We've spent years making parts for other people's toys, and I want something with our own name on it. It's a folding camera quadcopter that looks like a sports car, for teenagers and parents who've never flown one. Plan on 100,000 a year. We have our own toolroom, production lines and assembly benches, so I'd rather make the plastic and small metal parts here and buy in the electronics. I'm aiming for a factory cost of about $22, packed.

Folded, it has to go in a pouch with 180 x 110 x 70 mm of room inside, without taking anything off. Opening it should be a matter of seconds by hand, and the arms mustn't move when someone slams the throttle open. Ready to fly, keep it under 200 g. It runs on one 3.7 V lithium cell, draws 39 W at full throttle and flies for 12 minutes on a charge. The battery should come out by hand so people can carry a spare, and it must charge from an ordinary USB-C lead. It only carries its own camera. The pilot tilts that from level to straight down with the handset, and marketing wants the three-lens look of a phone on the front.

Beginners will let go of the sticks, so it should hold its place when they do. They also need to see at dusk which end is the front. It's for indoors and calm, dry days, nothing wetter. Blades will get broken, so a customer should be able to change one with a small screwdriver. Tell me plainly where it falls short or where we still need to test.

# The design

**Big rotors in a small pouch**

Flight time and the pouch pull against each other. One cell and 12 minutes ask for large, slow rotors, while the pouch allows 180 x 110 x 70 mm. I start with the rotors.

A 1,400 mAh cell holds 5.2 Wh, and I use 80% of it, 4.1 Wh. With propellers 119 mm across I estimate 17 W in hover, of which the motors take 4 x 1.3 A x 2.7 V = 14 W. That gives 15 minutes. Ideal hover power rises as the diameter falls, so a 75 mm propeller needs 1.6 times the motor power. The total is then about 25 W, and the flight lasts 10 minutes. The large propeller stays. A second cell would also buy time, but the brief allows one. Its 28 g would be too much anyway: I rate the craft at 155 g, yet my sum of the pieces comes nearer 173 g, and 173 + 28 breaks the 200 g limit.

The arms put the motors 223 mm apart on the diagonal. Arms that fold downward lose at once, because 74 mm of arm with its motor pod hangs lower than the pouch is high. So they fold flat along the flanks, the front pair back and the rear pair forward. The fold axes are only 69 mm apart along the body and the arms are 74 and 72 mm long, so at one height they would collide. I set the front arms' undersides at 38.1 mm above the ground and the rear ones' at 15.7. A folded rear rotor is then drawn about 1 mm under the nose, but 0.2 mm of play in bearings 10.5 mm apart can lift it 0.2 x 72 / 10.5 = 1.4 mm. The hinges need a closer fit.

One-piece propellers also fail. Laid in line with the folded arms, they would reach from 97 mm ahead of the middle to 97 mm behind it, which is 194 mm. Each rotor therefore has two hinged blades, pivoted 5.2 mm from its axis. The front blades fold back over their arms. The folded craft measures about 157 x 95 x 62 mm, with the rear blades left in line with their arms.

**Arms that click and stay**

At full throttle I estimate a lift of 1.9 times the weight, so each rotor pulls 1.9 x 173 g / 4, or 0.81 N. At 74 mm from the fold axis, between bearings about 10.5 mm apart, that puts 0.81 x 74 / 10.5 = 5.7 N on each bearing. Moulded plastic carries that easily, at 5.7 / (6.4 x 2.1) = 0.4 MPa against about 40 for ABS, so the $22 rules out metal pins and ball bearings. The barrel of the arm turns on a hollow spigot below, and a 6.4 mm trunnion on top turns in a collar. Three motor leads and two lamp leads pass through the trunnion's 4 mm bore, so no wire shows at the hinge.

What turns the arm about its fold axis is the motor's reaction. The speed controller stops at 3 A, and 3 A x 2.73 mN m/A is 8 mN m. A leaf of 0.25 mm spring steel drops into a notch in the barrel at each end of the swing. On a 16.5 mm span it gives 24 N/mm. Between the notches it presses with about 16 N, and 16 x 16.5 / 4 over a section modulus of 0.094 mm³ is about 700 MPa, which full-hard 301 strip stands: it yields at about 965. I expect it to hold 0.06 N m, seven times the motor's peak. Posts stop the arm at both ends.

The motors are bought 1503 outrunners that drive directly. Hover takes 3.3 mN m of the 8 they can give. Their screws bear on ABS, which a liquid thread locker would crack, so they have a dry nylon patch.

**The nose and the tail**

A stabilised gimbal would look after the picture better, but it needs two more motors and the cost aim doesn't allow it. A fixed camera can't look both level and straight down. I use one tilt axis and a 1.7 g servo. Even if the head's 10 g all sat at its face, 14 mm out, the servo would need 1.4 mN m, and it gives 7. The head hangs between two cheeks that are split at the axis, so it drops in from above. Three lenses face forward, and a single camera module sits behind the lowest.

The pouch cell, 25 x 62 x 9 mm, rides in a welded case that slides in from the rear. I prefer this to a built-in cell because the customer wants a spare. The latch is a tongue 2 mm thick under the case, worked by thumb and finger. A 4 N push 29 mm from its root strains the ABS by 4 x 29 x 1 / (2,200 x 8), or 0.7%. The USB-C socket is in the side of the case, so it can only be reached with the pack out.

At full throttle the cell gives about 10 A at 3.9 V. With every motor at its limit the total is about 13 A, against the cell's 15 x 1.4 = 21 A. At the 3 A limit a turning motor puts 2.45 A rms through each of the three motor contacts in its plug, which are rated at 2.5 A. That leaves 2%, so the plug's heating has to be measured. A blocked one can put 3 A through a contact, so the firmware must cut it at once, which isn't in the model yet.

To hold its place the craft carries a barometer, an inertial sensor and a downward camera in the belly. The front arms have green lamps, the rear ones red, and the nose blue. The green lamps and the headlights face forward. The red lamps sit in the rear walls of the rear arms, because facing forward they would leave a pilot behind the craft with no lamp to see. Those walls stand 29 degrees off straight back, so from behind each 21 mm lens still shows 21 x cos 29° = 18 mm of its length.

**What 100,000 a year asks of the shapes**

At this volume the plastic parts are injection moulded, with walls mostly from 1.1 to 1.45 mm and draft on the deep faces. ABS serves for the shell, frame, arms and battery case. The front arms' upper bearing is a separate bridge, so I make it and the tilt axle in acetal, which slides well. Lamp lenses and windscreen are polycarbonate. The blades are PA6, which takes knocks better than ABS. One arm lens fits all four corners and is moulded in two colours, which saves tools. The leaves are sheared and formed from strip, and the blade screws are cold headed, then given a dry nylon patch on the thread.

The front motors stand high, so each front arm has a leg down to the ground. The two legs are about 180 mm apart and steady the craft, whose four belly feet stand close to its centre line.

**Putting it together**

Each arm is finished on the bench with its motor, leads, lamp and cover. The rear arms go onto the frame, then their leaves, then the battery deck, which brings the main board and traps the rear pivots. The camera follows, then the nose deck, front arms and bridge. The arm plugs press in from above. The belly cover goes on, and four screws from below hold the car shell. Removing those reaches every plug on the main board. The blades follow, each on one cross-head screw with a nylon patch, and the battery slides in last.

**Against the brief**

- Pouch: met, 157 x 95 x 62 mm.
- Opening by hand, arms steady at full throttle: both to be tested. The hinges need no tools, and the leaf has a margin of seven on paper.
- Under 200 g: met, at 155 g rated and about 173 g by my sum.
- One 3.7 V cell: met. 39 W: just missed on paper. (4 x 2.4 + 0.7) A x 3.9 V is 40 W, so the firmware must cap the throttle, to be tested. Blocked rotors can briefly draw more.
- 12 minutes: about 15 in steady hover on paper, to be tested.
- Battery out by hand, USB-C charging: met, but only with the pack out.
- Tilt from level to straight down: met, 0 to 90 degrees. The handset isn't part of this design, so its control stays open: one must be designed or chosen.
- Three-lens look: met. Two of the lenses are blind.
- Sports-car look: met by the shell's bonnet, grille and spoiler. The maker's name isn't in the model yet and needs a place on it.
- Holding its place: to be tested.
- Front and rear told apart at dusk: green and blue lamps face ahead and red ones behind. Their brightness is to be tested from both ends, and from the sides too: straight abeam the near arm lamps face away and the craft hides the far ones, so only the blue nose shows.
- Dry, calm use: met. The motors and vents are unsealed.
- Blade change: to be tested. It takes one screw and a small screwdriver. With liquid locker the customer would also need a fresh drop each time, and without it the screw could work loose and throw the blade. So the blade screws have a dry nylon patch like the motor screws, and a new screw is packed with each spare blade. The patch's hold has to be tested before release.
- $22: not costed. Parts, labour and packing have to be priced before tooling, and the buyer must be asked whether the $22 includes the handset. The moulded hinges, single tilt axis, single front camera and shared arm lens serve it.

Some weak spots remain to be solved. Lift falls to an estimated 1.4 times the weight at 3.3 V, so the craft climbs lazily near the end of a charge, and flight tests must set a landing voltage. The rear pair must fold first, with its outer blades swung aside to pass the front legs, so the arm covers need numbers. The rear arms turn ABS on ABS, and so do the front ones in their lower bearings, so wear there needs a folding test, and acetal bushes if they loosen. The blades have no guards; a strike test must show whether beginners need them.

design.py (build123d, millimetres) builds the pieces and their assembly, and ends with product, the parts list, where each made piece names the folder of its shop programs. Part 1 of 3:

FILE: design.py
"""Folding one-cell camera quadcopter with a sports-car shell. Nose toward -y, its left side toward +x."""

import functools
import math

from build123d import *


# Mouldings and their screws
WALL, SHELL_WALL, ARM_WALL = 1.1, 1.3, 1.45
DRAFT = 0.7
PLAY = 0.15
SMALL_PILOT, SMALL_CLEAR, SMALL_HEAD = 1.1, 1.6, 3.1  # for 1.4 mm tapping screws
BODY_PILOT, BODY_CLEAR, BODY_HEAD = 1.3, 1.9, 3.7  # for 1.7 mm tapping screws
SMALL_BOSS, BODY_BOSS = 3.2, 3.7
PEG, PEG_HOLE = 1.5, 1.7

# Arms: the fold axis is the origin, u runs along the arm, +v is the side that folds against the body
PIVOT_X = 22.5
FRONT_PIVOT_Y, REAR_PIVOT_Y = -35.2, 34
FRONT_Z, REAR_Z = 38.1, 15.7  # undersides; a folded rear rotor passes 1 mm under the nose
FRONT_LENGTH, REAR_LENGTH = 74, 72
FRONT_SWEEP, REAR_SWEEP = 27, 29
SPLAY = 6  # of the folded arms
FRONT_FOLD, REAR_FOLD = 90 + FRONT_SWEEP - SPLAY, 90 + REAR_SWEEP - SPLAY
ARM_V, ARM_WIDTH, ARM_HEIGHT, ROOT_HEIGHT = -3.5, 10, 10.8, 9.8
BARREL_R, BARREL_BORE = 5.5, 7.6
KNEE = (11, -2.5, 6)  # centre and radius of the root's outer corner
THROAT = (13, 13.5, -12)  # and of its inner blend
TRUNNION, WIRE_BORE, EAR_R, EAR, PLATE = 6.4, 4, 4.4, 2.7, 1.5  # the ear is a collar on its plate, with 2.1 of land
SPIGOT, EAR_BORE, HORN = BARREL_BORE - 0.2, TRUNNION + 0.2, 7.8
POD_R, POD_HEIGHT, POD_FLOOR, MOTOR_SEAT = 10.75, 8.8, 4.9, 6.1
ARM_LENS_U, ARM_LENS_LENGTH, ARM_LENS_HEIGHT = 34, 21, 4.6
COVER_SCREWS_U, COVER_CUP = (15.5, 52.5), 2.4
LEG_OUT, LEG_FLOOR = 4, 1
LENS_BACK, LAMP_GAP = ARM_WALL + 0.1, 2.15  # the lens's flange, and the board behind it
ARM_BOARD = (22, 6, 0.8)

# Detent leaf, its ends free to rock on their seats: 24 N/mm, 9 N in a notch, 16 N and 720 MPa between the notches.
# It holds 0.06 N m, seven times the motor's peak
LEAF_T, LEAF_WIDTH, LEAF_LENGTH, LEAF_X = 0.25, 9, 19, 16.3
LEAF_ANGLE, LEAF_R, LEAF_FLANK = 40, 1, 1.1
LEAF_PRELOAD, LEAF_LIFT = 0.5, 0.8
STOP_LEVERS, WELL_LEVER, WELL_R = (6.5, 10.3), 5.9, 2.95  # along the arm's flank, from the fold axis; the rear stop is the well of a shell screw

# Motors and blades; z from the motor's seat
BELL_D, BELL_LOW, BELL_TOP, BELL_PLATE = 18, 3.1, 9, 2
MOTOR_HOLES = [(4.75 * math.cos(math.radians(a)), 4.75 * math.sin(math.radians(a))) for a in (0, 120, 240)]  # M1.6 on a 9.5 circle
MOTOR_SCREW_HEAD, SHAFT_HOLE = 4, 3.8  # a washer head: 0.04 N m bears on the ABS with 12 MPa
BLADE_PIVOT, HUB_D, HUB_HEIGHT, HUB_SEAT = 5.2, 6.3, 4.7, 3.6
SHOULDER_D, SHOULDER, BLADE_SCREW_HEAD, BLADE_THREAD = 2.6, 3.8, (4.4, 1), (1.6, 2)
BLADE_RECESS = (2, 0.5, 0.9)  # span, width, depth
ROTOR_ANGLE = {"front left": 52, "front right": 132, "rear right": 47, "rear left": 138}
BLADE_SWING = (-131, 128.3)  # until it meets the other blade's hub
# span, leading edge y, trailing edge y, their heights, thickness; the edges are 0.5 thick
BLADE = [(1.5, 2, -2.1, 3.7, 3.1, 1.3), (8, 5, -5.7, 4.4, 1.3, 1.3), (14, 5.8, -7.6, 4.6, 0.3, 1.2), (20, 5.8, -8.7, 4.4, 0, 1.1), (28, 5.2, -9.2, 3.8, 0, 1),
         (36, 4.3, -8.7, 3.1, 0.2, 0.9), (45, 3.3, -7.2, 2.4, 0.7, 0.85), (51.5, 2.4, -5, 2, 1.2, 0.8), (54.5, 1.9, -2.3, 1.9, 1.5, 0.75)]

# Frame and decks
FLOOR_Z, FLOOR_TOP, LEDGE_Z = 13.6, 14.7, REAR_Z - 0.2
FRAME_FRONT, FRAME_REAR, FRAME_WALL = -52, 52, 1.45
CHEST_X, WAIST_X = 19.4, 15.55
DECK_Z, NOSE_Z, NOSE_TOP, BRIDGE_Z = REAR_Z + 10, FRONT_Z - 1.3, FRONT_Z - 0.2, FRONT_Z + 10
BAY_TOP, ROOF = 27.2, 1.2
BULKHEAD_Y = -23.3
NOSE_SCREWS = [(8.5, -49), (10.5, -32.5)]  # each at +x and -x
DECK_SCREW, BRIDGE_SCREW = (10.5, -25.6), (12.4, -40)
DECK_PEG, BRIDGE_PEG = (16.5, 47.8), (13.9, -29.6)
SHELL_FRONT_SCREW, WELL_TOP, SHELL_BOSS = (22.3, -52.5), 48.5, 3.2
BELLY_SCREWS = [(0, -41), (11.2, 27)]
BELLY_Z, FEET = 8.2, [(8.5, -30), (10.3, 43)]
FLOW_Y, VIDEO_Y = -18, 8
VIDEO, VIDEO_Z = (17, 32, 0.8), 12.4  # its can hangs 1.3 over the vents

# Boards
MAIN_BOARD, MAIN_AT = (27, 70, 1), (0, 12, 40)
MAIN_HOLES = [(0, -32.4), (-11.1, 12.6), (11.1, 12.6), (0, 32.4)]
ARM_SOCKET_AT, ARM_SOCKET, ARM_PLUG, PLUG_PITCH = (8.5, 31.9), (7.8, 4.5, 1.55), (6.6, 3.9, 1.2), 1.2  # Pico-EZmate, five ways
MOTOR_LEAD, LAMP_LEAD = 0.8, 0.6  # 28 and 30 AWG
SUPPLY_PADS = [(2.7, -27.9), (-2.7, -27.9)]
NOSE_PLUG, SERVO_PLUG, VIDEO_PLUG, PLUG_HEIGHT = (0, -9.4), (-8.6, -9.4), (8.2, -9.4), 2.9
ANTENNA = (0.8, 6, 26)  # wire, rise, run: a quarter wave in all
ANTENNA_PAD = (0, 28.4)
NOSE_PADS, ARM_PADS = [(1.2, 5.6), (-1.2, 5.6)], [(0, 1.2), (0, -1.2)]
NOSE_BOARD, NOSE_BOARD_AT, NOSE_BOARD_HOLE = (35, 15, 0.8), (0, -54.5, 42.5), (5, 0)
PACK_BOARD, PACK_BOARD_AT = (25.4, 11, 0.8), (0, -10.4, 18.2)

# Battery
PACK_X, PACK_FRONT, PACK_REAR, PACK_LOW, PACK_SPLIT, PACK_TOP, PACK_WALL = 13.85, -23, 60, 14.8, 20.6, BAY_TOP - 0.2, 1
PACK_LAP, PACK_KEY, DIRECTOR = 0.6, (-10.3, -17.2), (0.48, 0.3)  # the weld's energy director: foot, height
CHARGER_X = -7
CELL, CELL_Y, TAPE = (25, 62, 9), 27.5, 0.15  # with its protection board; 1.05 is left over it to swell
USB_Y, CELL_PADS, THERMISTOR_PAD = PACK_BOARD_AT[1], [(1.1, 1.8), (-1.1, 1.8)], (0, 4)
PACK_POSTS = [(x, y) for x in (-11.4, 4.2) for y in (-4.4, 4.4)]
SOCKET_LENGTH, CELL_LEAD_X = 5.6, 2.5  # the cell's leads pass inside the lid's posts
# The latch is a tongue under the pack: 4 N lift its barb 1.4, and then its tip lies on the pack's floor, at 0.6% strain
LATCH_ROOT, LATCH_Y, LATCH_TIP, LATCH_WIDTH, LATCH_T, LATCH_GAP, LATCH_SWING = 28, 50.2, 59.8, 12, 2, 2.2, 3.7
BARB, BARB_LENGTH = 1, 3.2
LATCH_LOW = PACK_LOW - LATCH_GAP - LATCH_T

# Camera; y and z from the tilt axis
TILT_Y, TILT_Z = -65, 23.8
FACE_Y, HEAD_BACK, HEAD_X = -13.8, 11.7, 12.3
FACE = [(7.4, -10.4), (8.3, -0.7), (11.8, 7.1), (9.2, 10.7)]
HEAD_RIM = [(10.8, -11.5), (HEAD_X, -6.6), (HEAD_X, 7.4), (9.8, 11)]
LENSES, LENS_D = [(0, -5), (5.7, 5.4), (-5.7, 5.4)], 6.6
HEAD_SCREWS = [(0, 8), (5.6, -6.6), (-5.6, -6.6)]
SERVO, SERVO_X = (16, 13.4, 6.2), 9
SPLINE, SPLINE_END = (15, 3, 2.6), 12.9  # teeth, tip and root diameters
AXLE_D, AXLE_END, AXLE_WEB, LUG, CABLE_BORE = 6, 14.7, 1, 1.2, 3.8
MODULE, MODULE_FENCE = 6.4, 1.6
CHEEK_R, CHEEK_IN, CHEEK_OUT, DISC_R, DISC_OUT, CHEEK_BEAM_Z = 8.5, 12.6, 19.3, 5.7, 21, 16.3
CHEEK_SCREW = (16, TILT_Y - 5.3)  # it stands upright, along the mould's pull

# Car shell. Plan at PLAN_Z, from nose to tail: x, y and the lean of the wall; each list is one smooth panel
PLAN_Z = 42
PLAN = [[(0, -76, 17), (8, -75.1, 17), (16, -72.2, 16), (22.5, -67.6, 13), (26.6, -62.3, 8)],
        [(26.6, -62.3, 8), (28.1, -55.5, 3), (28.6, -44, 1.5), (28.5, -31, 1.5), (27.2, -20.5, 2)],
        [(27.2, -20.5, 2), (22.2, -14.4, 1.5), (17.3, -9.6, DRAFT)],
        [(17.3, -9.6, DRAFT), (17.1, 5, DRAFT), (17.1, 19, DRAFT)],
        [(17.1, 19, DRAFT), (19.8, 22, 1)],
        [(19.8, 22, 1), (20.3, 34, 1.5), (19.9, 45, 1), (18.4, 51.2, 1)],
        [(18.4, 51.2, 1), (10, 52.5, 1), (0, 52.8, 1)]]
# Top: y, height of the middle, then x and z of the bonnet or roof edge, of the ridge or belt line and of the wing's crease; the ridge's step
TOP = [(-84, 47.5, 1.2, 47.4, 2.2, 47.6, 22.5, 42.5, 0.4), (-74.5, 51.3, 2.6, 51.2, 4.2, 51.6, 23, 48, 0.5), (-68.4, 53.4, 6.5, 52.8, 9.1, 53.2, 23.8, 51.2, 0.7),
       (-60.7, 55.8, 11, 54.8, 14, 55.2, 24.8, 54.3, 0.7), (-50.4, 58.2, 14.8, 57, 18.4, 57.3, 25.4, 56.6, 0.7), (-38.6, 59.6, 16.9, 58.1, 20.7, 58.2, 25.6, 57.2, 0.7),
       (-26, 60.6, 17.2, 58.3, 20.9, 57.4, 25.6, 56.3, 0.5), (-14, 61.4, 14.6, 60.2, 17.6, 56.6, 25, 54.6, 0.2), (-4, 61.7, 13.6, 60.8, 16.1, 55, 25, 53, 0.2),
       (9, 61.3, 13.9, 60.1, 16.1, 54.8, 25, 52.6, 0.2), (20, 59.4, 14, 58.6, 17.6, 55, 25, 52, 0.2), (31, 56.4, 12.8, 56.6, 18.4, 54.3, 25, 50.5, 0.2),
       (46, 51.4, 9.6, 51.9, 17.2, 52.2, 25, 48.5, 0.2), (58, 49.5, 9, 49.7, 16.4, 50.2, 25, 46.5, 0.2)]
NOSE_RIM, WING_RIM, SKIRT_RIM, TAIL_RIM = 37.2, FRONT_Z + ARM_HEIGHT + 0.3, 14.8, DECK_Z + 0.1
RIM = [(-48.9, NOSE_RIM), (-48.5, WING_RIM, 1), (-8.4, WING_RIM, 1), (-7, SKIRT_RIM, 5), (16.6, SKIRT_RIM, 1), (17.4, TAIL_RIM)]  # y, z
SHOULDER_PLAN, SHOULDER_TOP = [(13, 15.7), (29, 24.8, 2.5), (29, 41, 2.5), (19.6, 50.2), (13, 50.2)], 33
SCREEN = [(0, -41.9), (8.4, -40.3), (13.6, -36), (16, -29.5), (15.2, -21), (13.7, -15.6), (11.6, -13.8), (6, -12.7), (0, -12.2)]
SCUTTLE, SCUTTLE_END, ROOF_SEAM_Y = 1.3, -23, 5.4
SIDE_WINDOW = [(-10, 56.9, 0.3), (3, 55.7, 20), (14, 55.6, 0.4), (9, 59, 8), (-4, 60, 8)]  # y, z
INTAKE = [(19.4, 48.2, 0.3), (21.3, 50.4, 0.4), (21.3, 52.2, 0.3), (19.4, 53, 0.3)]  # y, z
STRIP_FROM, STRIP_TO, STRIP_WIDTHS = -71.8, -43.4, (4.6, 3.6)
BUTTON_Y, BUTTON_Z, BUTTON_D = -4.4, 58.6, 9.6
BUTTON_FREE, BUTTON_TRAVEL = 0.4, 0.25  # play above the flange, and the switch's travel
BUTTON_SEAT = BUTTON_Z + BUTTON_FREE
SWITCH_HEIGHT = 2
TROUGH = [(-10.6, 22.5, 2), (10.6, 22.5, 2), (10.2, 32, 20), (7.6, 45.2, 1.2), (-7.6, 45.2, 1.2), (-10.2, 32, 20)]
GRILLE_Y, GRILLE_X, GRILLE_LOW, GRILLE_TOP, GRILLE_SEAT = -77.4, 5.2, 41.4, 51.6, 1.6
SOCKET = [(8.2, 48.8), (11.8, 45.7), (23.4, 46.1), (24.3, 48.6), (24, 51.7), (16, 50.8), (8.2, 50.2)]  # x, z
HEADLIGHT = [(12.6, 48), (23, 48.8), (23, 51.1), (12.6, 50.1)]  # a wall's width below the brow
SOCKET_DEPTH = 1.4
TRIM, TRIM_PEGS = [(7.6, 41.2, 0.5), (24.9, 41.2, 0.8), (24.4, 44.6, 1.2), (8.6, 44.4, 0.8)], [(11.5, 42.8), (20, 42.8)]

ACROSS = Plane.YZ  # sketch in y and z, grow along x
FORWARD = Plane.XZ  # sketch in x and z, grow toward the nose


# Sketch and feature helpers

def tan(degrees):
    return math.tan(math.radians(degrees))


def turned(point, degrees):
    c, s = math.cos(math.radians(degrees)), math.sin(math.radians(degrees))
    return point[0] * c - point[1] * s, point[0] * s + point[1] * c


def both(half):
    """A whole outline from its +x half."""
    return [*half, *((-p[0], *p[1:]) for p in half[::-1] if p[0])]


def pair(*solids):
    """Features of the +x side, and their mirror images."""
    return [*solids, *(s.mirror(Plane.YZ) for s in solids)]


def corners(points):
    """For each corner of an outline: its point, the ways in and out, its mitre inward, and +1 if it is convex."""
    flat = [Vector(p[0], p[1]) for p in points]
    hand = math.copysign(1, sum(a.cross(b).Z for a, b in zip(flat, flat[1:] + flat[:1])))
    for k, here in enumerate(flat):
        a, b = (here - flat[k - 1]).normalized(), (flat[(k + 1) % len(flat)] - here).normalized()
        yield here, a, b, Vector(-a.Y - b.Y, a.X + b.X) * (hand / (1 + a.dot(b))), math.copysign(1, a.cross(b).Z * hand)


def inset(points, by):
    """The outline moved inward. A third number on a point is that corner's radius."""
    return [(*tuple(here + mitre * by)[:2], *(max(r - by * convex, 0.2) for r in p[2:])) for p, (here, _, _, mitre, convex) in zip(points, corners(points))]


def joined(spans):
    """A closed wire through corners (one point) and arcs (three points), with lines between them."""
    edges = []
    for span, after in zip(spans, spans[1:] + spans[:1]):
        if len(span) == 3:
            edges.append(Edge.make_three_point_arc(*span))
        edges.append(Edge.make_line(span[-1], after[0]))
    return Wire(edges)


def polygon(points, by=0.0):
    """A polygon with rounded corners."""
    points, spans = inset(points, by), []
    for p, (here, a, b, _, _) in zip(points, corners(points)):
        half = math.acos(max(-1, min(1, a.dot(b)))) / 2
        if p[2:]:
            leg = p[2] * math.tan(half)
            spans.append([here - a * leg, here + (b - a).normalized() * (p[2] / math.cos(half) - p[2]), here + b * leg])
        else:
            spans.append([here])
    return joined(spans)


def tangent(a, b):
    """The outward normal of the line that runs from circle a to circle b."""
    way = Vector(b[0] - a[0], b[1] - a[1])
    lean, way = (a[2] - b[2]) / way.length, way.normalized()
    return Vector(way.Y, -way.X) * math.sqrt(1 - lean * lean) + way * lean


def belt(circles, by=0.0):
    """An outline laid anticlockwise round circles (x, y, radius); a negative radius is a hollow."""
    spans = []
    for k, (x, y, r) in enumerate(circles):
        a, b = tangent(circles[k - 1], circles[k]), tangent(circles[k], circles[(k + 1) % len(circles)])
        sweep = math.degrees(math.atan2(a.cross(b).Z, a.dot(b))) % math.copysign(360, r)
        spans.append([Vector(x, y) + n * (r - by) for n in (a, a.rotate(Axis.Z, sweep / 2), b)])
    return joined(spans)


def curve(points, by=0.0):
    """A smooth closed outline through the points."""
    return Wire([Edge.make_spline([Vector(*p) for p in inset(points, by)], periodic=True)])


def prism(points, z0, z1, draft=0.0, by=0.0, at=Plane.XY, form=polygon):
    """The outline (moved in by `by`) at z0, extruded to z1 and narrowing on the way by the draft."""
    base = form(points, by).translate((0, 0, z0))
    if draft:
        solid = Solid.make_loft([base, form(points, by + abs(z1 - z0) * tan(draft)).translate((0, 0, z1))], ruled=True)
    else:
        solid = Solid.extrude(Face(base), (0, 0, z1 - z0))
    return solid if at == Plane.XY else solid.transform_shape(at.reverse_transform)


def rectangle(x0, x1, y0, y1, r=None):
    return [(x, y, r) if r else (x, y) for x, y in ((x0, y0), (x1, y0), (x1, y1), (x0, y1))]


def block(x0, x1, y0, y1, z0, z1, draft=0.0, r=None, at=Plane.XY):
    return prism(rectangle(x0, x1, y0, y1, r), z0, z1, draft, at=at)


def post(x, y, d, z0, z1, draft=0.0, at=Plane.XY):
    """A round boss or hole of diameter d at z0, narrowing toward z1 by the draft."""
    height = abs(z1 - z0)
    seat = Plane(at.from_local_coords((x, y, z0)), x_dir=at.x_dir, z_dir=at.z_dir * math.copysign(1, z1 - z0))
    return Solid.make_cone(d / 2, d / 2 - height * tan(draft), height, seat) if draft else Solid.make_cylinder(d / 2, height, seat)


def pilot(x, y, d, z0, z1, at=Plane.XY):
    """A cored hole for a tapping screw, from its mouth at z0, with a lead-in."""
    return post(x, y, d, z0, z1, 0.55, at).fuse(post(x, y, d + 0.5, z0, z0 + math.copysign(0.35, z1 - z0), 45, at))


def peg(x, y, z0, z1):
    """A locating peg with a pointed lead-in."""
    tip = z1 - math.copysign(0.3, z1 - z0)
    return post(x, y, PEG, z0, tip).fuse(post(x, y, PEG, tip, z1, 40))


def resample(rows, count):
    """Rows at even steps of their first number, on curves that pass through the given ones and never overshoot them."""
    rates = [[(v - u) / (b[0] - a[0]) for u, v in zip(a, b)] for a, b in zip(rows, rows[1:])]
    slopes = [rates[0], *([2 * p * q / (p + q) if p * q > 0 else 0 for p, q in zip(a, b)] for a, b in zip(rates, rates[1:])), rates[-1]]
    out = []
    for i in range(count):
        s = rows[0][0] + i * (rows[-1][0] - rows[0][0]) / (count - 1)
        k = max(j for j in range(len(rows) - 1) if rows[j][0] <= s)
        h = rows[k + 1][0] - rows[k][0]
        t = (s - rows[k][0]) / h
        out.append([(1 + 2 * t) * (1 - t) ** 2 * a + t * (1 - t) ** 2 * h * p + t * t * (3 - 2 * t) * b + t * t * (t - 1) * h * q
                    for a, b, p, q in zip(rows[k], rows[k + 1], slopes[k], slopes[k + 1])])
    return out


def through(points):
    return Edge.make_spline(points, parameters=list(range(len(points)))) if len(points) > 2 else Edge.make_line(*points)


# The car's skin is where two bodies overlap: its plan and its top. `depth` moves either one into the wall.

def plan_wire(z, depth):
    half = [PLAN[0][0], *(p for panel in PLAN for p in panel[1:])]
    ring = both(half)
    points = [here + mitre * (depth / math.cos(math.radians(p[2])) + (z - PLAN_Z) * tan(p[2])) + Vector(0, 0, z) for p, (here, _, _, mitre, _) in zip(ring, corners(ring))]
    creases = [k for k, p in enumerate(ring) if any((abs(p[0]), p[1]) == panel[0][:2] for panel in PLAN[1:])]
    return Wire([through((points + points)[a:b + 1]) for a, b in zip(creases, [*creases[1:], creases[0] + len(ring)])])


@functools.cache
def plan_body(depth=0.0):
    return Solid.make_loft([plan_wire(z, depth) for z in (12, 65)], ruled=True)


@functools.cache
def top_body(depth=0.0):
    """Bonnet, ridges, wings, roof and rear deck, wider and longer than the plan."""
    rows, wires = resample(TOP, 25), []
    for k, (y, crown, x1, z1, x2, z2, x3, z3, step) in enumerate(rows):
        a, b = rows[max(k - 1, 0)], rows[min(k + 1, len(rows) - 1)]
        sink = depth * math.hypot(1, (b[1] - a[1]) / (b[0] - a[0]))
        if depth > 0:
            z2 -= step
        half = [(36, 5), (36, z3 - 22), (x3 + 3.6, z3 - 7.5), (x3 + 2.1, z3 - 3.2), (x3, z3), ((x2 + x3) / 2, (z2 - step * (depth <= 0) + z3) / 2 + 0.15),
                *([(x2 + 0.6, z2 - step)] if depth <= 0 else []), (x2, z2), (x1, z1), (x1 / 2, crown - (crown - z1) * 0.27), (0, crown)]
        p = [Vector(x, y, z) for x, z in inset(both(half), sink)]
        n = len(half)
        cuts = [0, 1, 2, 4, 6, *([7] if depth <= 0 else []), n - 3]
        cuts += [len(p) - 1 - c for c in cuts[::-1]]
        wires.append(Wire([*(through(p[i:j + 1]) for i, j in zip(cuts, cuts[1:])), Edge.make_line(p[-1], p[0])]))
    return Solid.make_loft(wires)


def trough(by=0.0):
    """The engine bay between the rear ribs; its floor falls toward the spoiler."""
    floor = Plane((0, 33, 51), x_dir=(1, 0, 0), z_dir=(0, tan(5), 1))
    return prism([(x, y - 33, r) for x, y, r in TROUGH], -by, 14, -7, -by, floor)


def shoulder(depth=0.0):
    """The low wing over a rear hinge, with its top edge bevelled."""
    top = SHOULDER_TOP - depth
    levels = [(TAIL_RIM - 2 - depth, depth - 0.1), (top - 0.9, depth + 0.25), (top, depth + 1)]
    return Solid.make_loft([polygon(SHOULDER_PLAN, by).translate((0, 0, z)) for z, by in levels], ruled=True)


def below_rim():
    """All that lies under the shell's rim, which steps up over the battery at the tail."""
    return prism([(-120, 0), (-120, NOSE_RIM), *RIM, (90, TAIL_RIM), (90, 0)], -60, 60, at=ACROSS).fuse(block(-PACK_X - 0.4, PACK_X + 0.4, 46, 89, 1 + PACK_SPLIT, BAY_TOP + 0.1, 1))


def horseshoe(by=0.0):
    return inset([(-GRILLE_X + 0.7, GRILLE_LOW, 0.6), (GRILLE_X - 0.7, GRILLE_LOW, 0.6), (GRILLE_X + 0.3, GRILLE_TOP, 4.4), (-GRILLE_X - 0.3, GRILLE_TOP, 4.4)], by)


def strip_outline():
    front, rear = (w / 2 for w in STRIP_WIDTHS)
    return [(0, STRIP_FROM + front, front), (0, STRIP_TO - rear, rear)]


def nose_cores():
    """What the front slide forms beyond the skin: the grille's seat and window, the headlight windows and the trims' peg holes."""
    return [prism(horseshoe(), -GRILLE_Y - GRILLE_SEAT, 95, -0.6, at=FORWARD), prism(horseshoe(1), 70, -GRILLE_Y, -0.6, at=FORWARD),
            *pair(prism(HEADLIGHT, 55, 95, -0.6, 0.1, FORWARD), *(post(x, z, PEG_HOLE, 63, 95, at=FORWARD) for x, z in TRIM_PEGS))]


def socket(floor):
    """A headlight's socket, down to that depth under the skin."""
    return prism(SOCKET, 56, 95, -0.6, 0.1, FORWARD).cut(plan_body(floor))


def side_line():
    """The C-shaped bead round the door, below the side window."""
    bend = [(-7, 46.2), (15, 44.6, 4.6), (17.6, 54, 2.6), (10, 54), (10, 52.7), (15.9, 52.7, 1.3), (14, 46, 3.3), (-7, 47.5)]
    return prism(bend, 15, 19, 4, at=ACROSS).intersect(plan_body(-0.6))[0].cut(plan_body(0.5))


def side_cores(floor):
    """What a side slide forms above the door: the side window, down to that depth under the skin, and the air intake in the haunch."""
    return [prism(SIDE_WINDOW, 12, 40, -0.6, 0.05, ACROSS).cut(top_body(floor)), prism(INTAKE, 15.4, 40, -0.6, 0.02, ACROSS)]


def make_car_shell():
    fin = [(8, 58), (8, 61), (10.5, 62, 3), (20, 60.6, 20), (30, 57.8, 20), (46, 52.6, 8), (51.4, 53.6), (51.4, 47), (30, 47)]
    rib = [(11.5, 11), (12.7, 11), (12.7, 24, 30), (11.4, 35, 30), (9, 46), (9, 51.2), (7.8, 51.2), (7.8, 45.8), (10.2, 34.8, 28.8), (11.5, 24, 28.8)]
    spoiler = [(45.8, 49.6), (45.8, 51.6), (49, 51.9, 5), (51.2, 53.4), (52, 53.2), (52, 49.6)]
    with BuildPart() as shell:
        add(plan_body())
        add(top_body(), mode=Mode.INTERSECT)
        add(trough(), mode=Mode.SUBTRACT)
        add(pair(shoulder()))
        # Centre fin, side ribs and spoiler
        add(prism(fin, -2, 2, at=ACROSS).intersect(block(-0.85, 0.85, 5, 54, 46, 64, 1)))
        add(pair(prism(rib, 47, 64, 0.6, -0.25).intersect(top_body(-0.8))[0]))
        add(prism(spoiler, -17, 17, at=ACROSS).intersect(block(-15.5, 15.5, 40, 51.9, 49, 56, 3)))
        # Splitter lip, grille surround and door line
        add(plan_body(-0.9).intersect(block(-26.4, 26.4, -90, -62.8, 36, 40, 2)))
        add(prism(inset(both([(GRILLE_X + 1.3, 39), (GRILLE_X + 1.3, GRILLE_TOP + 1.2, 5.4)]), 0), 69, -GRILLE_Y, 1, -0.14, FORWARD))
        add(pair(side_line()))
        # The room inside, which leaves a pad behind each headlight
        pad = prism([(6.8, 44.4), (27.5, 45), (27.5, 62), (6.8, 62)], 58.3, 90, at=FORWARD).cut(plan_body(SOCKET_DEPTH + WALL))
        room = plan_body(SHELL_WALL).intersect(top_body(SHELL_WALL))[0].cut(trough(WALL), *pair(pad)).fuse(*pair(shoulder(WALL)))
        add(room, mode=Mode.SUBTRACT)
        add(below_rim(), mode=Mode.SUBTRACT)
        # Short screw bosses, cored to the skin, hang from the wings and the shoulders; the button's collar hangs from the roof
        front, rear = post(*SHELL_FRONT_SCREW, SHELL_BOSS, WELL_TOP, 60, -DRAFT), post(*shell_rear_screw(), SHELL_BOSS, DECK_Z + PLATE, SHOULDER_TOP - WALL / 2, -DRAFT)
        add([*pair(rear), *(b.intersect(top_body(WALL / 2))[0] for b in (*pair(front), post(0, BUTTON_Y, BUTTON_D + 2.6, BUTTON_SEAT, 64, -1)))])
        add(pair(pilot(*SHELL_FRONT_SCREW, BODY_PILOT, WELL_TOP, WELL_TOP + 6.6), pilot(*shell_rear_screw(), BODY_PILOT, DECK_Z + PLATE, SHOULDER_TOP - 1)), mode=Mode.SUBTRACT)
        # The scuttle round the windscreen, broken at the bonnet strip; the seam across the roof; side windows and intakes
        add(prism(both(SCREEN), 54, 66, by=-SCUTTLE, form=curve).cut(block(-3, 3, -50, -38, 50, 70), block(-30, 30, SCUTTLE_END, 0, 50, 70), top_body(0.3)), mode=Mode.SUBTRACT)
        add(block(-12.6, 12.6, ROOF_SEAM_Y - 0.4, ROOF_SEAM_Y + 0.4, 58, 64).cut(top_body(0.3)), mode=Mode.SUBTRACT)
        add(pair(*side_cores(0.3)), mode=Mode.SUBTRACT)
        # Windows
        add([prism(both(SCREEN), 54, 66, form=curve), prism(strip_outline(), 48, 64, form=belt), post(0, BUTTON_Y, BUTTON_D + 0.3, 57, 64, -DRAFT)], mode=Mode.SUBTRACT)
        add(pair(socket(SOCKET_DEPTH)), mode=Mode.SUBTRACT)
        add(nose_cores(), mode=Mode.SUBTRACT)
    return shell.part


def layer(shape, body, outer, inner):
    """What lies of the shape between two depths under the skin."""
    return shape.intersect(body(outer))[0].cut(body(inner))


def make_windscreen():
    with BuildPart() as screen:
        add(layer(prism(both(SCREEN), 52, 66, by=0.1, form=curve), top_body, 0.5, SHELL_WALL + 0.4))
        add(layer(prism(both(SCREEN), 52, 66, by=-0.8, form=curve), top_body, SHELL_WALL + 0.05, SHELL_WALL + 1.1))  # glue flange
    return screen.part


def make_bonnet_strip():
    with BuildPart() as strip:
        add(layer(prism(strip_outline(), 46, 64, by=0.1, form=belt), top_body, -0.3, SHELL_WALL + 0.4))
        add(layer(block(-3.4, 3.4, STRIP_FROM + 1, STRIP_TO + 0.4, 46, 64, r=1), top_body, SHELL_WALL + 0.05, SHELL_WALL + 1.1))  # glue flange
    return strip.part


def make_left_headlight(hand=1):
    back = SOCKET_DEPTH + WALL
    with BuildPart() as lens:
        add(layer(prism(HEADLIGHT, 56, 80, 0.6, 0.1, FORWARD), plan_body, SOCKET_DEPTH - 0.7, back + 0.5))
        add(layer(prism([(11.6, 46.8), (23.1, 47.6), (23.1, 51.7), (11.6, 50.5)], 56.5, 80, at=FORWARD), plan_body, back + 0.05, back + 1.05))  # glue flange
        if hand < 0:
            mirror(about=Plane.YZ, mode=Mode.REPLACE)
    return lens.part


def make_right_headlight():
    return make_left_headlight(-1)


def make_left_trim(hand=1):
    with BuildPart() as trim:
        add(layer(prism(TRIM, 58, 82, at=FORWARD), plan_body, -1.15, -0.05))
        add([layer(post(x, z, PEG, 58, 82, at=FORWARD), plan_body, -0.5, SHELL_WALL - 0.1) for x, z in TRIM_PEGS])
        dimples = [post(x + 0.8 * row, 42.2 + 1.3 * row, 0.7, 58, 82, at=FORWARD) for row in (0, 1) for x in (9.4 + 1.6 * k for k in range(9))]
        add(Compound(dimples).cut(plan_body(-0.95)), mode=Mode.SUBTRACT)
        if hand < 0:
            mirror(about=Plane.YZ, mode=Mode.REPLACE)
    return trim.part


def make_right_trim():
    return make_left_trim(-1)


def make_grille():
    face = -GRILLE_Y - GRILLE_SEAT + 1.3
    with BuildPart() as grille:
        add(prism(horseshoe(0.1), face - 1.3, face, 2, at=FORWARD))
        with BuildSketch(FORWARD.offset(face)):
            # Its mesh is a field of dimples
            mesh = [(1.6 * (k + row % 2 / 2), GRILLE_LOW + 1.2 + 1.3 * row) for row in range(7) for k in range(-3, 3)]
            with Locations([(x, z) for x, z in mesh if abs(x) < (3 if z > GRILLE_TOP - 3 else 4.1)]):
                Circle(0.4)
        extrude(amount=-0.25, mode=Mode.SUBTRACT)
    return grille.part


def make_power_button():
    """Origin at its flange's top. The stem reaches the switch on the main board."""
    top, foot = 3.2, MAIN_AT[2] + MAIN_BOARD[2] + SWITCH_HEIGHT - BUTTON_Z
    with BuildPart() as button:
        add([post(0, 0, BUTTON_D, 0, top, 1), post(0, 0, BUTTON_D + 2, -1, 0)])
        chamfer(button.edges().sort_by(Axis.Z)[-1], 0.3)
        add(post(0, 0, BUTTON_D - 2.2, -1, top - 1.3, 1), mode=Mode.SUBTRACT)
        add(prism(cross(3, 0.95), foot, top - 1, -0.52))
        with BuildSketch(Plane.XY.offset(top)):  # the dished ring round the finger pad
            Circle(3.3)
            Circle(2.7, mode=Mode.SUBTRACT)
            Circle(1.8)  # and the sunk ring and bar in it
            Circle(1.3, mode=Mode.SUBTRACT)
            with Locations((0, 1.3)):
                Rectangle(1.3, 1.6, mode=Mode.SUBTRACT)
            with Locations((0, 1)):
                Rectangle(0.5, 2.2)
        extrude(amount=-0.25, mode=Mode.SUBTRACT)
    return button.part


# Arms

def arm_outline(length, cover=False):
    """Barrel, knee, beam, pod and throat. The cover stops short of the barrel."""
    outer, inner = ARM_V - ARM_WIDTH / 2, ARM_V + ARM_WIDTH / 2
    pod = [(length - 12.6, outer - 5, -5), (length, ARM_V, POD_R), (length - 12.6, inner + 5, -5)]
    return [(7.6, -4.2, 2.2), KNEE, *pod, (8.6, -0.9, 2.4)] if cover else [(0, 0, BARREL_R), KNEE, *pod, THROAT]


def lens_side():
    """The front lamps look ahead and the rear ones behind, through the arm's outer wall: its v, and the way into the arm."""
    return ARM_V - ARM_WIDTH / 2, 1


def lens_outline():
    return [(-ARM_LENS_LENGTH / 2, 0), (ARM_LENS_LENGTH / 2, 0), (ARM_LENS_LENGTH / 2 - 0.4, ARM_LENS_HEIGHT, 1.6), (0.4 - ARM_LENS_LENGTH / 2, ARM_LENS_HEIGHT, 1.6)]


def notch_angles(front):
    """Where the detent leaf lies on the barrel, open and folded."""
    return (180 + FRONT_SWEEP, 90 + SPLAY) if front else (180 + REAR_SWEEP, 90 + SPLAY)


def leaf_rise():
    return 2 * (LEAF_R + LEAF_T / 2) * (1 - math.cos(math.radians(LEAF_ANGLE))) + LEAF_FLANK * math.sin(math.radians(LEAF_ANGLE))


def wire_slot(length):
    return block(length - 13.4, length - 6.6, ARM_V - 2.2, ARM_V + 2.2, 1, POD_HEIGHT - 1, 1)


def make_front_left_arm(front=True, hand=1):
    length, (wall_v, inward) = FRONT_LENGTH if front else REAR_LENGTH, lens_side()
    motor, channel = (length, ARM_V), arm_outline(length, cover=True)
    with BuildPart() as arm:
        add(prism(arm_outline(length), 0, ARM_HEIGHT, DRAFT, form=belt))
        fillet(arm.edges().group_by(Axis.Z)[-1], 0.9)
        # The root is lower, to pass under the shell; the pod is lower, to clear the bell
        add(prism([(-9, -12), (11.4, -12), (17.6, 4), (17.6, 9), (-9, 9)], ROOT_HEIGHT, ARM_HEIGHT + 1, -20), mode=Mode.SUBTRACT)
        add(post(*motor, 2 * POD_R + 0.5, POD_HEIGHT, ARM_HEIGHT + 1, -20), mode=Mode.SUBTRACT)
        add(block(length + 3.5, length + 13, ARM_V - 12, ARM_V + 12, 5.2, POD_HEIGHT + 1, -30).cut(post(length - 2.4, ARM_V, 2 * POD_R + 2.8, 5, POD_HEIGHT + 2, 1)), mode=Mode.SUBTRACT)
        add(post(0, 0, TRUNNION, ROOT_HEIGHT - 1, ROOT_HEIGHT + 0.2 + EAR))
        chamfer(arm.edges().group_by(Axis.Z)[-1], 0.3)
        # Channel, open below, with a ledge for the cover in the pod
        beam = prism(channel, 0, ARM_HEIGHT - WALL, DRAFT, ARM_WALL, form=belt).cut(block(0, 17.4, -12, 9, ROOT_HEIGHT - WALL, ARM_HEIGHT), post(*motor, 2 * POD_R + 3.4, WALL, ARM_HEIGHT, -DRAFT))
        add([beam, post(*motor, 2 * POD_R - 4.2, 0.5, POD_FLOOR, DRAFT), post(0, 0, BARREL_BORE, 0, ROOT_HEIGHT - 1.3, DRAFT)], mode=Mode.SUBTRACT)
        add([wire_slot(length), prism([(1, -2.7), (10, -5), (10, -0.4), (2, 1.8)], 0, 7.4, DRAFT), post(0, 0, WIRE_BORE, ROOT_HEIGHT - 2, ROOT_HEIGHT + EAR + 1, -DRAFT)], mode=Mode.SUBTRACT)
        add(post(0, 0, BARREL_BORE + 0.7, 0, 0.5, 45), mode=Mode.SUBTRACT)
        # Motor seat
        add(post(*motor, 16.6, MOTOR_SEAT, POD_HEIGHT + 1, -1), mode=Mode.SUBTRACT)
        add([post(*motor, SHAFT_HOLE, POD_FLOOR - 1, MOTOR_SEAT + 1), *(post(length + x, ARM_V + y, 1.8, POD_FLOOR - 1, MOTOR_SEAT + 1) for x, y in MOTOR_HOLES)], mode=Mode.SUBTRACT)
        for u in COVER_SCREWS_U:
            roof = (ROOT_HEIGHT if u < 17 else ARM_HEIGHT) - WALL
            add(post(u, ARM_V, SMALL_BOSS, COVER_CUP, roof + 0.3, -DRAFT))
            add(pilot(u, ARM_V, SMALL_PILOT, COVER_CUP, roof), mode=Mode.SUBTRACT)
        # Lamp window and detent notches
        add(prism([(ARM_LENS_U + p[0], *p[1:]) for p in inset(lens_outline(), -0.1)], 0.5 * inward - wall_v, -(ARM_WALL + 0.4) * inward - wall_v, at=FORWARD), mode=Mode.SUBTRACT)
        nose = PIVOT_X - (LEAF_X + LEAF_T + leaf_rise()) - (LEAF_R + LEAF_T) * (1 / math.cos(math.radians(LEAF_ANGLE)) - 1) + LEAF_PRELOAD
        vee = [(nose, 0), (nose + 1.5, -1.5 / tan(LEAF_ANGLE)), (nose + 1.5, 1.5 / tan(LEAF_ANGLE))]
        add([prism([turned(p, a) for p in vee], 0, ARM_HEIGHT, -0.4) for a in notch_angles(front)], mode=Mode.SUBTRACT)
        # The open notch flares at the top, and loads the leaf as that is pushed down
        add(prism([turned(p, notch_angles(front)[0]) for p in vee], ROOT_HEIGHT - 1.5, ROOT_HEIGHT + 0.1, -22, 0.02), mode=Mode.SUBTRACT)
        if hand < 0:
            mirror(about=Plane.XZ, mode=Mode.REPLACE)
    return arm.part


def make_front_right_arm():
    return make_front_left_arm(True, -1)


def make_rear_left_arm():
    return make_front_left_arm(False, -1)


def make_rear_right_arm():
    return make_front_left_arm(False, 1)


def leg(by=0.0):
    """The front leg's outline where it leaves the cover."""
    return inset(rectangle(FRONT_LENGTH + LEG_OUT - 4.1, FRONT_LENGTH + LEG_OUT + 4.1, ARM_V - 4.1, ARM_V + 4.1, 2.8), by)


def make_front_left_cover(front=True, hand=1):
    length, (wall_v, inward) = FRONT_LENGTH if front else REAR_LENGTH, lens_side()
    with BuildPart() as cover:
        add(prism(arm_outline(length, cover=True), 0, WALL, by=ARM_WALL + PLAY, form=belt))
        for u in COVER_SCREWS_U:
            add(post(u, ARM_V, SMALL_HEAD + 1.9, 0.5, COVER_CUP, 2))
            add([post(u, ARM_V, SMALL_HEAD, 0, COVER_CUP - WALL, 2), post(u, ARM_V, SMALL_CLEAR, 0, COVER_CUP)], mode=Mode.SUBTRACT)
        # A rib backs the lamp board
        rib = sorted(wall_v + inward * d for d in (LENS_BACK + LAMP_GAP + ARM_BOARD[2] + gap for gap in (0.1, 1.3)))
        add(block(ARM_LENS_U - 7, ARM_LENS_U + 7, *rib, 0.5, WALL + 1.4))
        if front:
            add(prism(leg(), 0.5, -FRONT_Z, 1.3))
            fillet(cover.edges().group_by(Axis.Z)[0], 0.8)
            # The leg's plinth reaches the pod's floor, and two of the motor's screws clamp it there
            (x, y), at = MOTOR_HOLES[1], Pos(length, ARM_V)
            add(at * prism([(LEG_OUT, 0, 4.4), (x, y, 3.35), (-6, 2.6, 1.5), (-6, -2.6, 1.5), (x, -y, 3.35)], 0.5, POD_FLOOR, DRAFT, form=belt))
            add([prism(leg(WALL), POD_FLOOR, 1.6 - FRONT_Z, 1.2), at * block(-6.1, -0.8, -1, 1, POD_FLOOR, WALL, 1, r=0.6)], mode=Mode.SUBTRACT)
            for x, y in MOTOR_HOLES[1:]:
                add([at * post(x, y, MOTOR_SCREW_HEAD + 0.3, 0, POD_FLOOR - LEG_FLOOR, 0.55), at * post(x, y, 1.8, 0, POD_FLOOR)], mode=Mode.SUBTRACT)
        if hand < 0:
            mirror(about=Plane.XZ, mode=Mode.REPLACE)
    return cover.part


def make_front_right_cover():
    return make_front_left_cover(True, -1)


def make_rear_left_cover():
    return make_front_left_cover(False, -1)


def make_rear_right_cover():
    return make_front_left_cover(False, 1)


def make_arm_lens():
    """Its face lies at y = 0. The flange stands on the cover, and two feet space the lamp board."""
    half, root, seat = ARM_BOARD[0] / 2, LENS_BACK + 0.8, LENS_BACK + LAMP_GAP
    with BuildPart() as lens:
        add(prism(lens_outline(), -LENS_BACK, -0.05, at=FORWARD))
        with BuildSketch(FORWARD.offset(-LENS_BACK)):
            with Locations((0, WALL + ARM_BOARD[1] / 2)):
                Rectangle(2 * half + 2.4, ARM_BOARD[1])
        extrude(amount=-1.05)
        add(pair(prism([(half - 0.9, root), (half + 1.2, root), (half + 1.2, seat + 0.75), (half + 0.1, seat + 0.75), (half + 0.1, seat), (half - 0.9, seat)], WALL, WALL + ARM_BOARD[1])))
    return lens.part


def make_detent_leaf():
    """Stands along z; its back lies at x = 0 and its nose points to +x. Drawn unbent, into the notch by its preload."""
    a, r = math.radians(LEAF_ANGLE), LEAF_R + LEAF_T / 2
    foot = 2 * r * math.sin(a) + LEAF_FLANK * math.cos(a) - r * math.tan(a / 2)
    peak = foot * math.tan(a)
    with BuildPart() as leaf:
        with BuildSketch():
            with BuildLine():
                FilletPolyline([(LEAF_T / 2, -LEAF_LENGTH / 2), (LEAF_T / 2, -foot), (LEAF_T / 2 + peak, 0), (LEAF_T / 2, foot), (LEAF_T / 2, LEAF_LENGTH / 2)], radius=r)
                offset(amount=LEAF_T / 2, kind=Kind.INTERSECTION)
            make_face()
            with Locations((1, 0)):
                Rectangle(4, LEAF_LENGTH, mode=Mode.INTERSECT)
        extrude(amount=LEAF_WIDTH)
    return leaf.part


# Rotors

def blade_rows():
    return resample(BLADE, 15)


def camber(row, t):
    """A point of the blade's mean line: t runs from the trailing edge (0) to the leading edge (1)."""
    s, lead, trail, z_lead, z_trail, _ = row
    return Vector(s, trail + (lead - trail) * t, z_trail + (z_lead - z_trail) * t + 0.2 * (lead - trail) * t * (1 - t))


def make_ccw_blade(hand=1):
    """Origin under the hub; the blade runs along +x."""
    fullness = [0, 0.55, 0.85, 1, 1, 0.8, 0.1]
    sections = []
    for row in blade_rows():
        upper, lower = ([camber(row, k / 6) + Vector(0, 0, side * (0.25 + (row[5] / 2 - 0.25) * f)) for k, f in enumerate(fullness)] for side in (1, -1))
        sections.append(Wire([through(upper), Edge.make_line(upper[-1], lower[-1]), through(lower[::-1]), Edge.make_line(lower[0], upper[0])]))
    with BuildPart() as blade:
        add(Solid.make_loft(sections))
        with BuildSketch(Plane.XZ):
            Polygon((0, 0), (HUB_D / 2 - 0.35, 0), (HUB_D / 2 - 0.25, 2.2), (HUB_D / 2, 2.5), (HUB_D / 2, HUB_HEIGHT - 0.25), (HUB_D / 2 - 0.25, HUB_HEIGHT), (0, HUB_HEIGHT), align=None)
        revolve(axis=Axis.Z)
        add([post(0, 0, SHOULDER_D + 0.2, 0, HUB_HEIGHT), post(0, 0, BLADE_SCREW_HEAD[0] + 0.4, HUB_SEAT, HUB_HEIGHT + 1)], mode=Mode.SUBTRACT)
        if hand < 0:
            mirror(about=Plane.XZ, mode=Mode.REPLACE)
    return blade.part


def make_cw_blade():
    return make_ccw_blade(-1)


def cross(span, width):
    """The outline of a cross recess."""
    a, b = span / 2, width / 2
    return [turned(p, angle) for angle in (0, 90, 180, 270) for p in ((a, -b), (a, b), (b, b))]


def blade_screw_profile(shank):
    (d, height), length = BLADE_SCREW_HEAD, BLADE_THREAD[1]
    return [(0, -length), (shank / 2 - 0.15, -length), (shank / 2, 0.15 - length), (shank / 2, 0), (SHOULDER_D / 2, 0), (SHOULDER_D / 2, SHOULDER),
            (d / 2, SHOULDER), (d / 2, SHOULDER + height - 0.3), (d / 2 - 0.3, SHOULDER + height), (0, SHOULDER + height)]


def make_blade_screw():
    """A shoulder screw: it seats on the bell at z = 0 and leaves the blade 0.2 of play. A dry nylon patch locks its thread."""
    top = SHOULDER + BLADE_SCREW_HEAD[1]
    with BuildPart() as screw:
        with BuildSketch(Plane.XZ):
            Polygon(*blade_screw_profile(BLADE_THREAD[0]), align=None)
        revolve(axis=Axis.Z)
        add(prism(cross(*BLADE_RECESS[:2]), top, top - BLADE_RECESS[2]), mode=Mode.SUBTRACT)
    return screw.part


# The bought 1503 outrunner, nine teeth and twelve poles

def make_motor_base():
    with BuildPart() as base:
        add([post(0, 0, 13, 0, 2), post(0, 0, 5.4, 2, 6.6)])
        add([post(0, 0, 4, 0, 2.4), post(0, 0, 4, 4.6, 6.6), post(0, 0, 3.2, 0, 6.6), block(-8, -3.6, -1.8, 1.8, 0, 2)], mode=Mode.SUBTRACT)
        with Locations(*MOTOR_HOLES):
            Hole(0.8)
    return base.part


def make_motor_stator():
    with BuildPart() as stator:
        with BuildSketch(Plane.XY.offset(3.1)):
            Circle(7.4)
            Circle(6.8, mode=Mode.SUBTRACT)
            with PolarLocations(7.1, 9):
                Rectangle(1.4, 1, mode=Mode.SUBTRACT)
            Circle(3.4)
            with PolarLocations(5.1, 9, start_angle=20):
                Rectangle(3.8, 1.2)
            Circle(2.7, mode=Mode.SUBTRACT)
        extrude(amount=3)
        with BuildSketch(Plane.XY.offset(2.4)):  # coils
            with PolarLocations(5.15, 9, start_angle=20):
                RectangleRounded(2.7, 2.5, 0.6)
        extrude(amount=4.3)
    return stator.part


def make_motor_bearing():
    with BuildPart() as bearing:
        Cylinder(2, 2, align=(Align.CENTER, Align.CENTER, Align.MIN))
        Hole(0.77)
    return bearing.part


def make_motor_bell():
    with BuildPart() as bell:
        add(post(0, 0, BELL_D, BELL_LOW, BELL_TOP))
        fillet(bell.edges().sort_by(Axis.Z)[-1], 0.5)
        add(post(0, 0, BELL_D - 1.2, BELL_LOW, BELL_TOP - BELL_PLATE), mode=Mode.SUBTRACT)
        # Six windows; the two spokes that carry the blades are wider
        wide = [(2.3, 1.3, 0.5), (7.9, 1.3, 0.7), (7.2, 4.2, 4), (4.9, 6.6, 0.7)]
        narrow = [(0, 2, 0.5), (3.5, 7.4, 0.7), (0, 8.1, 5), (-3.5, 7.4, 0.7)]
        windows = [wide, narrow, [(-x, y, r) for x, y, r in wide]]
        add([prism([(x, side * y, r) for x, y, r in w], BELL_TOP - BELL_PLATE, BELL_TOP) for w in windows for side in (1, -1)], mode=Mode.SUBTRACT)
        add([post(0, 0, 1.5, -0.3, BELL_TOP), post(0, 0, 2.4, 6.65, BELL_TOP - 1), post(0, 0, 2.8, 0.05, 0.35)])  # shaft, thrust washer, clip
        add(post(0, 0, 2.1, BELL_TOP - 0.2, BELL_TOP).cut(post(0, 0, 1.5, 0, BELL_TOP)), mode=Mode.SUBTRACT)
        add([post(x, 0, BLADE_THREAD[0], BELL_TOP - BELL_PLATE, BELL_TOP) for x in (-BLADE_PIVOT, BLADE_PIVOT)], mode=Mode.SUBTRACT)
    return bell.part


def make_motor_magnets():
    with BuildPart() as magnets:
        with BuildSketch(Plane.XY.offset(BELL_LOW + 0.1)):
            Circle(BELL_D / 2 - 0.6)
            Circle(7.6, mode=Mode.SUBTRACT)
            with PolarLocations(7.7, 12):
                Rectangle(1, 0.6, mode=Mode.SUBTRACT)
        extrude(amount=3.1)
    return magnets.part


# Frame and decks

def arm_point(front, point, folded=False):
    """Where a point (u, v) of a left arm lies in plan."""
    x, y = turned(point, 90 - SPLAY if folded else -(FRONT_SWEEP if front else REAR_SWEEP))
    return (PIVOT_X + x, FRONT_PIVOT_Y + y) if front else (PIVOT_X + x, REAR_PIVOT_Y - y)


def fold_stop(front):
    """The post that the arm's throat meets when it is folded: x, y, radius."""
    x, y = turned((0, THROAT[2] + 2.2), -17)
    return (*arm_point(front, (THROAT[0] + x, THROAT[1] + y), folded=True), 2.2)


def open_stop(front, lever=STOP_LEVERS[0], r=1.3):
    """The post that the arm's outer flank meets when it is open: x, y, radius."""
    n = tangent((0, 0, BARREL_R), KNEE)
    return (*arm_point(front, tuple(n * (BARREL_R + r) + Vector(-n.Y, n.X) * lever)[:2]), r)


def shell_rear_screw():
    return open_stop(False, WELL_LEVER, WELL_R)[:2]

def hinge_seat(y, z):
    """The spigot that the barrel turns on, and the two seats of the detent leaf; z is the ledge's top.
    Inboard, where the leads never come, the spigot rises as a horn: it keeps the arm upright until its ear is on, and shares a downward blow with the ear."""
    neck = z + HORN - 0.4
    spigot = post(PIVOT_X, y, SPIGOT, z - 0.5, neck, 0.55).fuse(post(PIVOT_X, y, SPIGOT - 2 * (neck - z + 0.5) * tan(0.55), neck, z + HORN, 45))
    spigot = spigot.cut(post(PIVOT_X, y, SPIGOT - 2.6, z, z + HORN + 1, -0.55), block(PIVOT_X - 1.3, PIVOT_X + 6, y - 6, y + 6, z + 2.4, z + HORN + 1, -1))
    seats, end = [], LEAF_LENGTH / 2 + PLAY
    for way in (1, -1):
        seats.append(block(15, LEAF_X + 1.2, *sorted((y + way * (end - 1.4), y + way * (end + 1.2))), z - 0.5, z + 10.2, 0.55))
    return [spigot, *seats]


def leaf_room(y, z):
    """What is cut from the seats: the leaf stands on their steps and bears on them with its ends. The mouths have a lead-in."""
    end = LEAF_LENGTH / 2 + PLAY
    slots = [rectangle(LEAF_X + 0.03, LEAF_X + 1.3, *sorted((y + way * (end - 2), y + way * end))) for way in (1, -1)]
    return [prism(slot, z + LEAF_LIFT, z + 11, -0.55).fuse(prism(slot, z + 9.6, z + 10.4, -35)) for slot in slots]


def frame_outline():
    return both([(CHEST_X, FRAME_FRONT), (CHEST_X, -22, 6), (WAIST_X, -10, 6), (WAIST_X, FRAME_REAR)])


def cheek(side, depth=0.0):
    """The +x camera cheek below (-1) or above (1) the tilt axis, with the beam that runs back to the frame."""
    far, rear = TILT_Z + side * 14, FRAME_FRONT + (2.2 if depth else 1) if side < 0 else FRAME_FRONT - PLAY + 2 * depth
    beam = [(TILT_Y, TILT_Z), (rear, TILT_Z), (rear, NOSE_Z - 0.2 - depth), (-56.5 + depth / 2, NOSE_Z - 0.2 - depth), (TILT_Y + 2, TILT_Z + 7.2 - depth)] if side > 0 else \
        rectangle(TILT_Y, rear, CHEEK_BEAM_Z + depth, TILT_Z)
    drum = post(TILT_Y, TILT_Z, 2 * (CHEEK_R - depth), 10, 23, at=ACROSS).fuse(prism(beam, 10, 23, at=ACROSS))
    drum = drum.intersect(block(CHEEK_IN + depth, CHEEK_OUT - depth, -80, rear, TILT_Z, far, DRAFT))[0]
    disc = post(TILT_Y, TILT_Z, 2 * (DISC_R - depth), 16, 23, at=ACROSS).intersect(block(10, DISC_OUT - depth, -80, -40, TILT_Z, far, DRAFT))[0]
    return drum.fuse(disc)


def axle_notch():
    return post(TILT_Y, TILT_Z, AXLE_D + PLAY, CHEEK_IN - 0.05, AXLE_END + 0.2, at=ACROSS)


def cheek_lap(depth):
    """What the cheek's beam leaves open in the frame's front wall."""
    return block(CHEEK_IN + WALL + depth, CHEEK_OUT - 1.9 - depth, FRAME_FRONT - 0.5, FRAME_FRONT + 2.5, TILT_Z - 3, NOSE_Z + 1, -DRAFT)


def make_frame():
    well, post_at = shell_rear_screw(), fold_stop(False)
    ledge = [(x, y, 5) if r else (x, y) for x, y, *r in inset(SHOULDER_PLAN, 0.5)]
    with BuildPart() as frame:
        add([prism(frame_outline(), FLOOR_Z, LEDGE_Z), prism(frame_outline(), LEDGE_Z, NOSE_Z, 0.55)])
        add(prism([(-7.4, DECK_Z), (70, DECK_Z), (70, 40), (-8.2, 40)], -30, 30, at=ACROSS), mode=Mode.SUBTRACT)
        # Rear hinges: ledge, spigot, leaf seats, the stops, the pocket's front wall and the deck's peg
        add(pair(prism(ledge, FLOOR_Z, LEDGE_Z), *hinge_seat(REAR_PIVOT_Y, LEDGE_Z)))
        add(pair(post(*well, 2 * WELL_R, LEDGE_Z, DECK_Z, 0.55), block(15, well[0] - 2, well[1] - 0.45, well[1] + 0.75, LEDGE_Z, DECK_Z, 0.55), post(*post_at[:2], 2 * post_at[2], LEDGE_Z, DECK_Z, 0.55),
                 prism([(14.9, 18.3, 0.65), (20.3, 21.4, 0.65)], LEDGE_Z, DECK_Z, 0.55, form=belt)))
        add(pair(post(*DECK_PEG, 2.8, LEDGE_Z, DECK_Z, 0.55), peg(*DECK_PEG, DECK_Z, DECK_Z + PLATE)))
        add(pair(*leaf_room(REAR_PIVOT_Y, LEDGE_Z)), mode=Mode.SUBTRACT)
        # Battery bay and front chamber
        room = [(x, FRAME_REAR + 5 if y > 0 else y, *r) for x, y, *r in inset(frame_outline(), FRAME_WALL)]
        add(prism(room, FLOOR_TOP, NOSE_Z + 1, -0.55), mode=Mode.SUBTRACT)
        add(block(-CHEST_X + 0.8, CHEST_X - 0.8, BULKHEAD_Y - 1.3, BULKHEAD_Y, FLOOR_TOP - 0.3, BAY_TOP, 0.55))
        add(block(-5.1, 5.1, BULKHEAD_Y - 2, BULKHEAD_Y + 1, PACK_BOARD_AT[2] + 0.5, BAY_TOP + 1, -DRAFT), mode=Mode.SUBTRACT)
        add(pair(prism([(6.35, BULKHEAD_Y - 0.5), (7.5, BULKHEAD_Y - 0.5), (7.5, BULKHEAD_Y - 5.2), (4.4, BULKHEAD_Y - 5.2), (4.4, BULKHEAD_Y - 4.05), (6.35, BULKHEAD_Y - 4.05)],
                       FLOOR_TOP - 0.3, PACK_SPLIT + 1.5, 0.55)))  # pocket of the battery plug
        # A rib meets the pack's notched corner: upside down, it stops 1 mm before the blades touch
        add(block(PACK_KEY[0] - 2, PACK_KEY[0] - 0.6, BULKHEAD_Y - 0.5, PACK_KEY[1] - 0.4, FLOOR_TOP - 0.3, PACK_SPLIT + 2, 0.55))
        for (x, y), top, depth in [*((p, NOSE_Z, 6) for p in NOSE_SCREWS), (DECK_SCREW, BAY_TOP, 5.5)]:
            add(pair(post(x, y, BODY_BOSS - 0.2, top, FLOOR_TOP - 0.3, -0.55)))
            add(pair(pilot(x, y, BODY_PILOT, top, top - depth)), mode=Mode.SUBTRACT)
        add(pair(pilot(*post_at[:2], SMALL_PILOT, DECK_Z, REAR_Z)), mode=Mode.SUBTRACT)
        add(pair(post(*well, BODY_HEAD, FLOOR_Z, DECK_Z - 1.3, 0.55), post(*well, BODY_CLEAR, DECK_Z - 2, DECK_Z),
                 prism([(18.2, 27), (23, 24.2), (26.4, 26.4), (26.4, 40.2), (18.2, 40.2)], FLOOR_Z, LEDGE_Z - 1.2, 2)), mode=Mode.SUBTRACT)
        # Lower halves of the camera cheeks
        add(pair(cheek(-1)))
        add(pair(cheek(-1, WALL).cut(block(CHEEK_OUT - 1.9, 25, FRAME_FRONT - 1, -40, 10, 40), post(*CHEEK_SCREW, SMALL_BOSS + 0.4, 10, TILT_Z, 0.55)), axle_notch(), cheek_lap(0)), mode=Mode.SUBTRACT)
        add(pair(pilot(*CHEEK_SCREW, SMALL_PILOT, TILT_Z, TILT_Z - 5.4)), mode=Mode.SUBTRACT)
        # The left boss is lower by the lug of the tilt axle
        add([post(*CHEEK_SCREW, SMALL_BOSS + 0.5, TILT_Z - LUG, TILT_Z + 1), pilot(*CHEEK_SCREW, SMALL_PILOT, TILT_Z - LUG, TILT_Z - 2)], mode=Mode.SUBTRACT)
        # The battery's latch runs in a slot in the floor
        add(block(-LATCH_WIDTH / 2 - 0.5, LATCH_WIDTH / 2 + 0.5, LATCH_ROOT - LATCH_T - 0.5, FRAME_REAR + 3, FLOOR_Z - 1, FLOOR_TOP + 1, r=0.6), mode=Mode.SUBTRACT)
        # Bosses for the belly cover, and the hole for the camera's cable
        for x, y in belly_screws():
            add(post(x, y, BODY_BOSS, FLOOR_Z + 0.3, BELLY_Z + 2.5, 1))
            add(pilot(x, y, SMALL_PILOT, BELLY_Z + 2.5, FLOOR_TOP + 0.1), mode=Mode.SUBTRACT)
        add(block(-7, 7, -38.2, -30.2, FLOOR_Z - 1, FLOOR_TOP + 1, r=1.5), mode=Mode.SUBTRACT)
    return frame.part


def belly_screws():
    return [BELLY_SCREWS[0], *both(BELLY_SCREWS[1:])]


def make_left_cheek_cap(hand=1):
    with BuildPart() as cap:
        add(cheek(1))
        add(cheek(1, WALL).cut(post(*CHEEK_SCREW, SMALL_HEAD + 2, TILT_Z, 40, -0.55)), mode=Mode.SUBTRACT)
        add([axle_notch(), post(*CHEEK_SCREW, SMALL_HEAD, TILT_Z + 1.2, 40, -0.55), post(*CHEEK_SCREW, SMALL_CLEAR, TILT_Z, TILT_Z + 2)], mode=Mode.SUBTRACT)
        # A tab inside the lower half keeps the cap in line
        add(block(CHEEK_IN + 0.5, CHEEK_IN + WALL + 1.25, -58, -55, TILT_Z, NOSE_Z, -0.55).intersect(cheek(1, WALL / 2)))
        add(block(CHEEK_IN + WALL + 0.15, CHEEK_IN + WALL + 1.25, -58, -55, TILT_Z - 1.4, TILT_Z))
        if hand < 0:
            mirror(about=Plane.YZ, mode=Mode.REPLACE)
    return cap.part


def make_right_cheek_cap():
    return make_left_cheek_cap(-1)


def belly_outline():
    return both([(17, -47, 3), (17, -24, 6), (14.6, -10, 6), (14.6, FRAME_REAR, 3)])


def latch_notch(out):
    """The gap in the belly's rear wall; the latch's barb catches behind its sill."""
    return block(-LATCH_WIDTH / 2 - 0.6, LATCH_WIDTH / 2 + 0.6, FRAME_REAR - 3, FRAME_REAR + out, LATCH_LOW - 0.1, FLOOR_Z + 1)
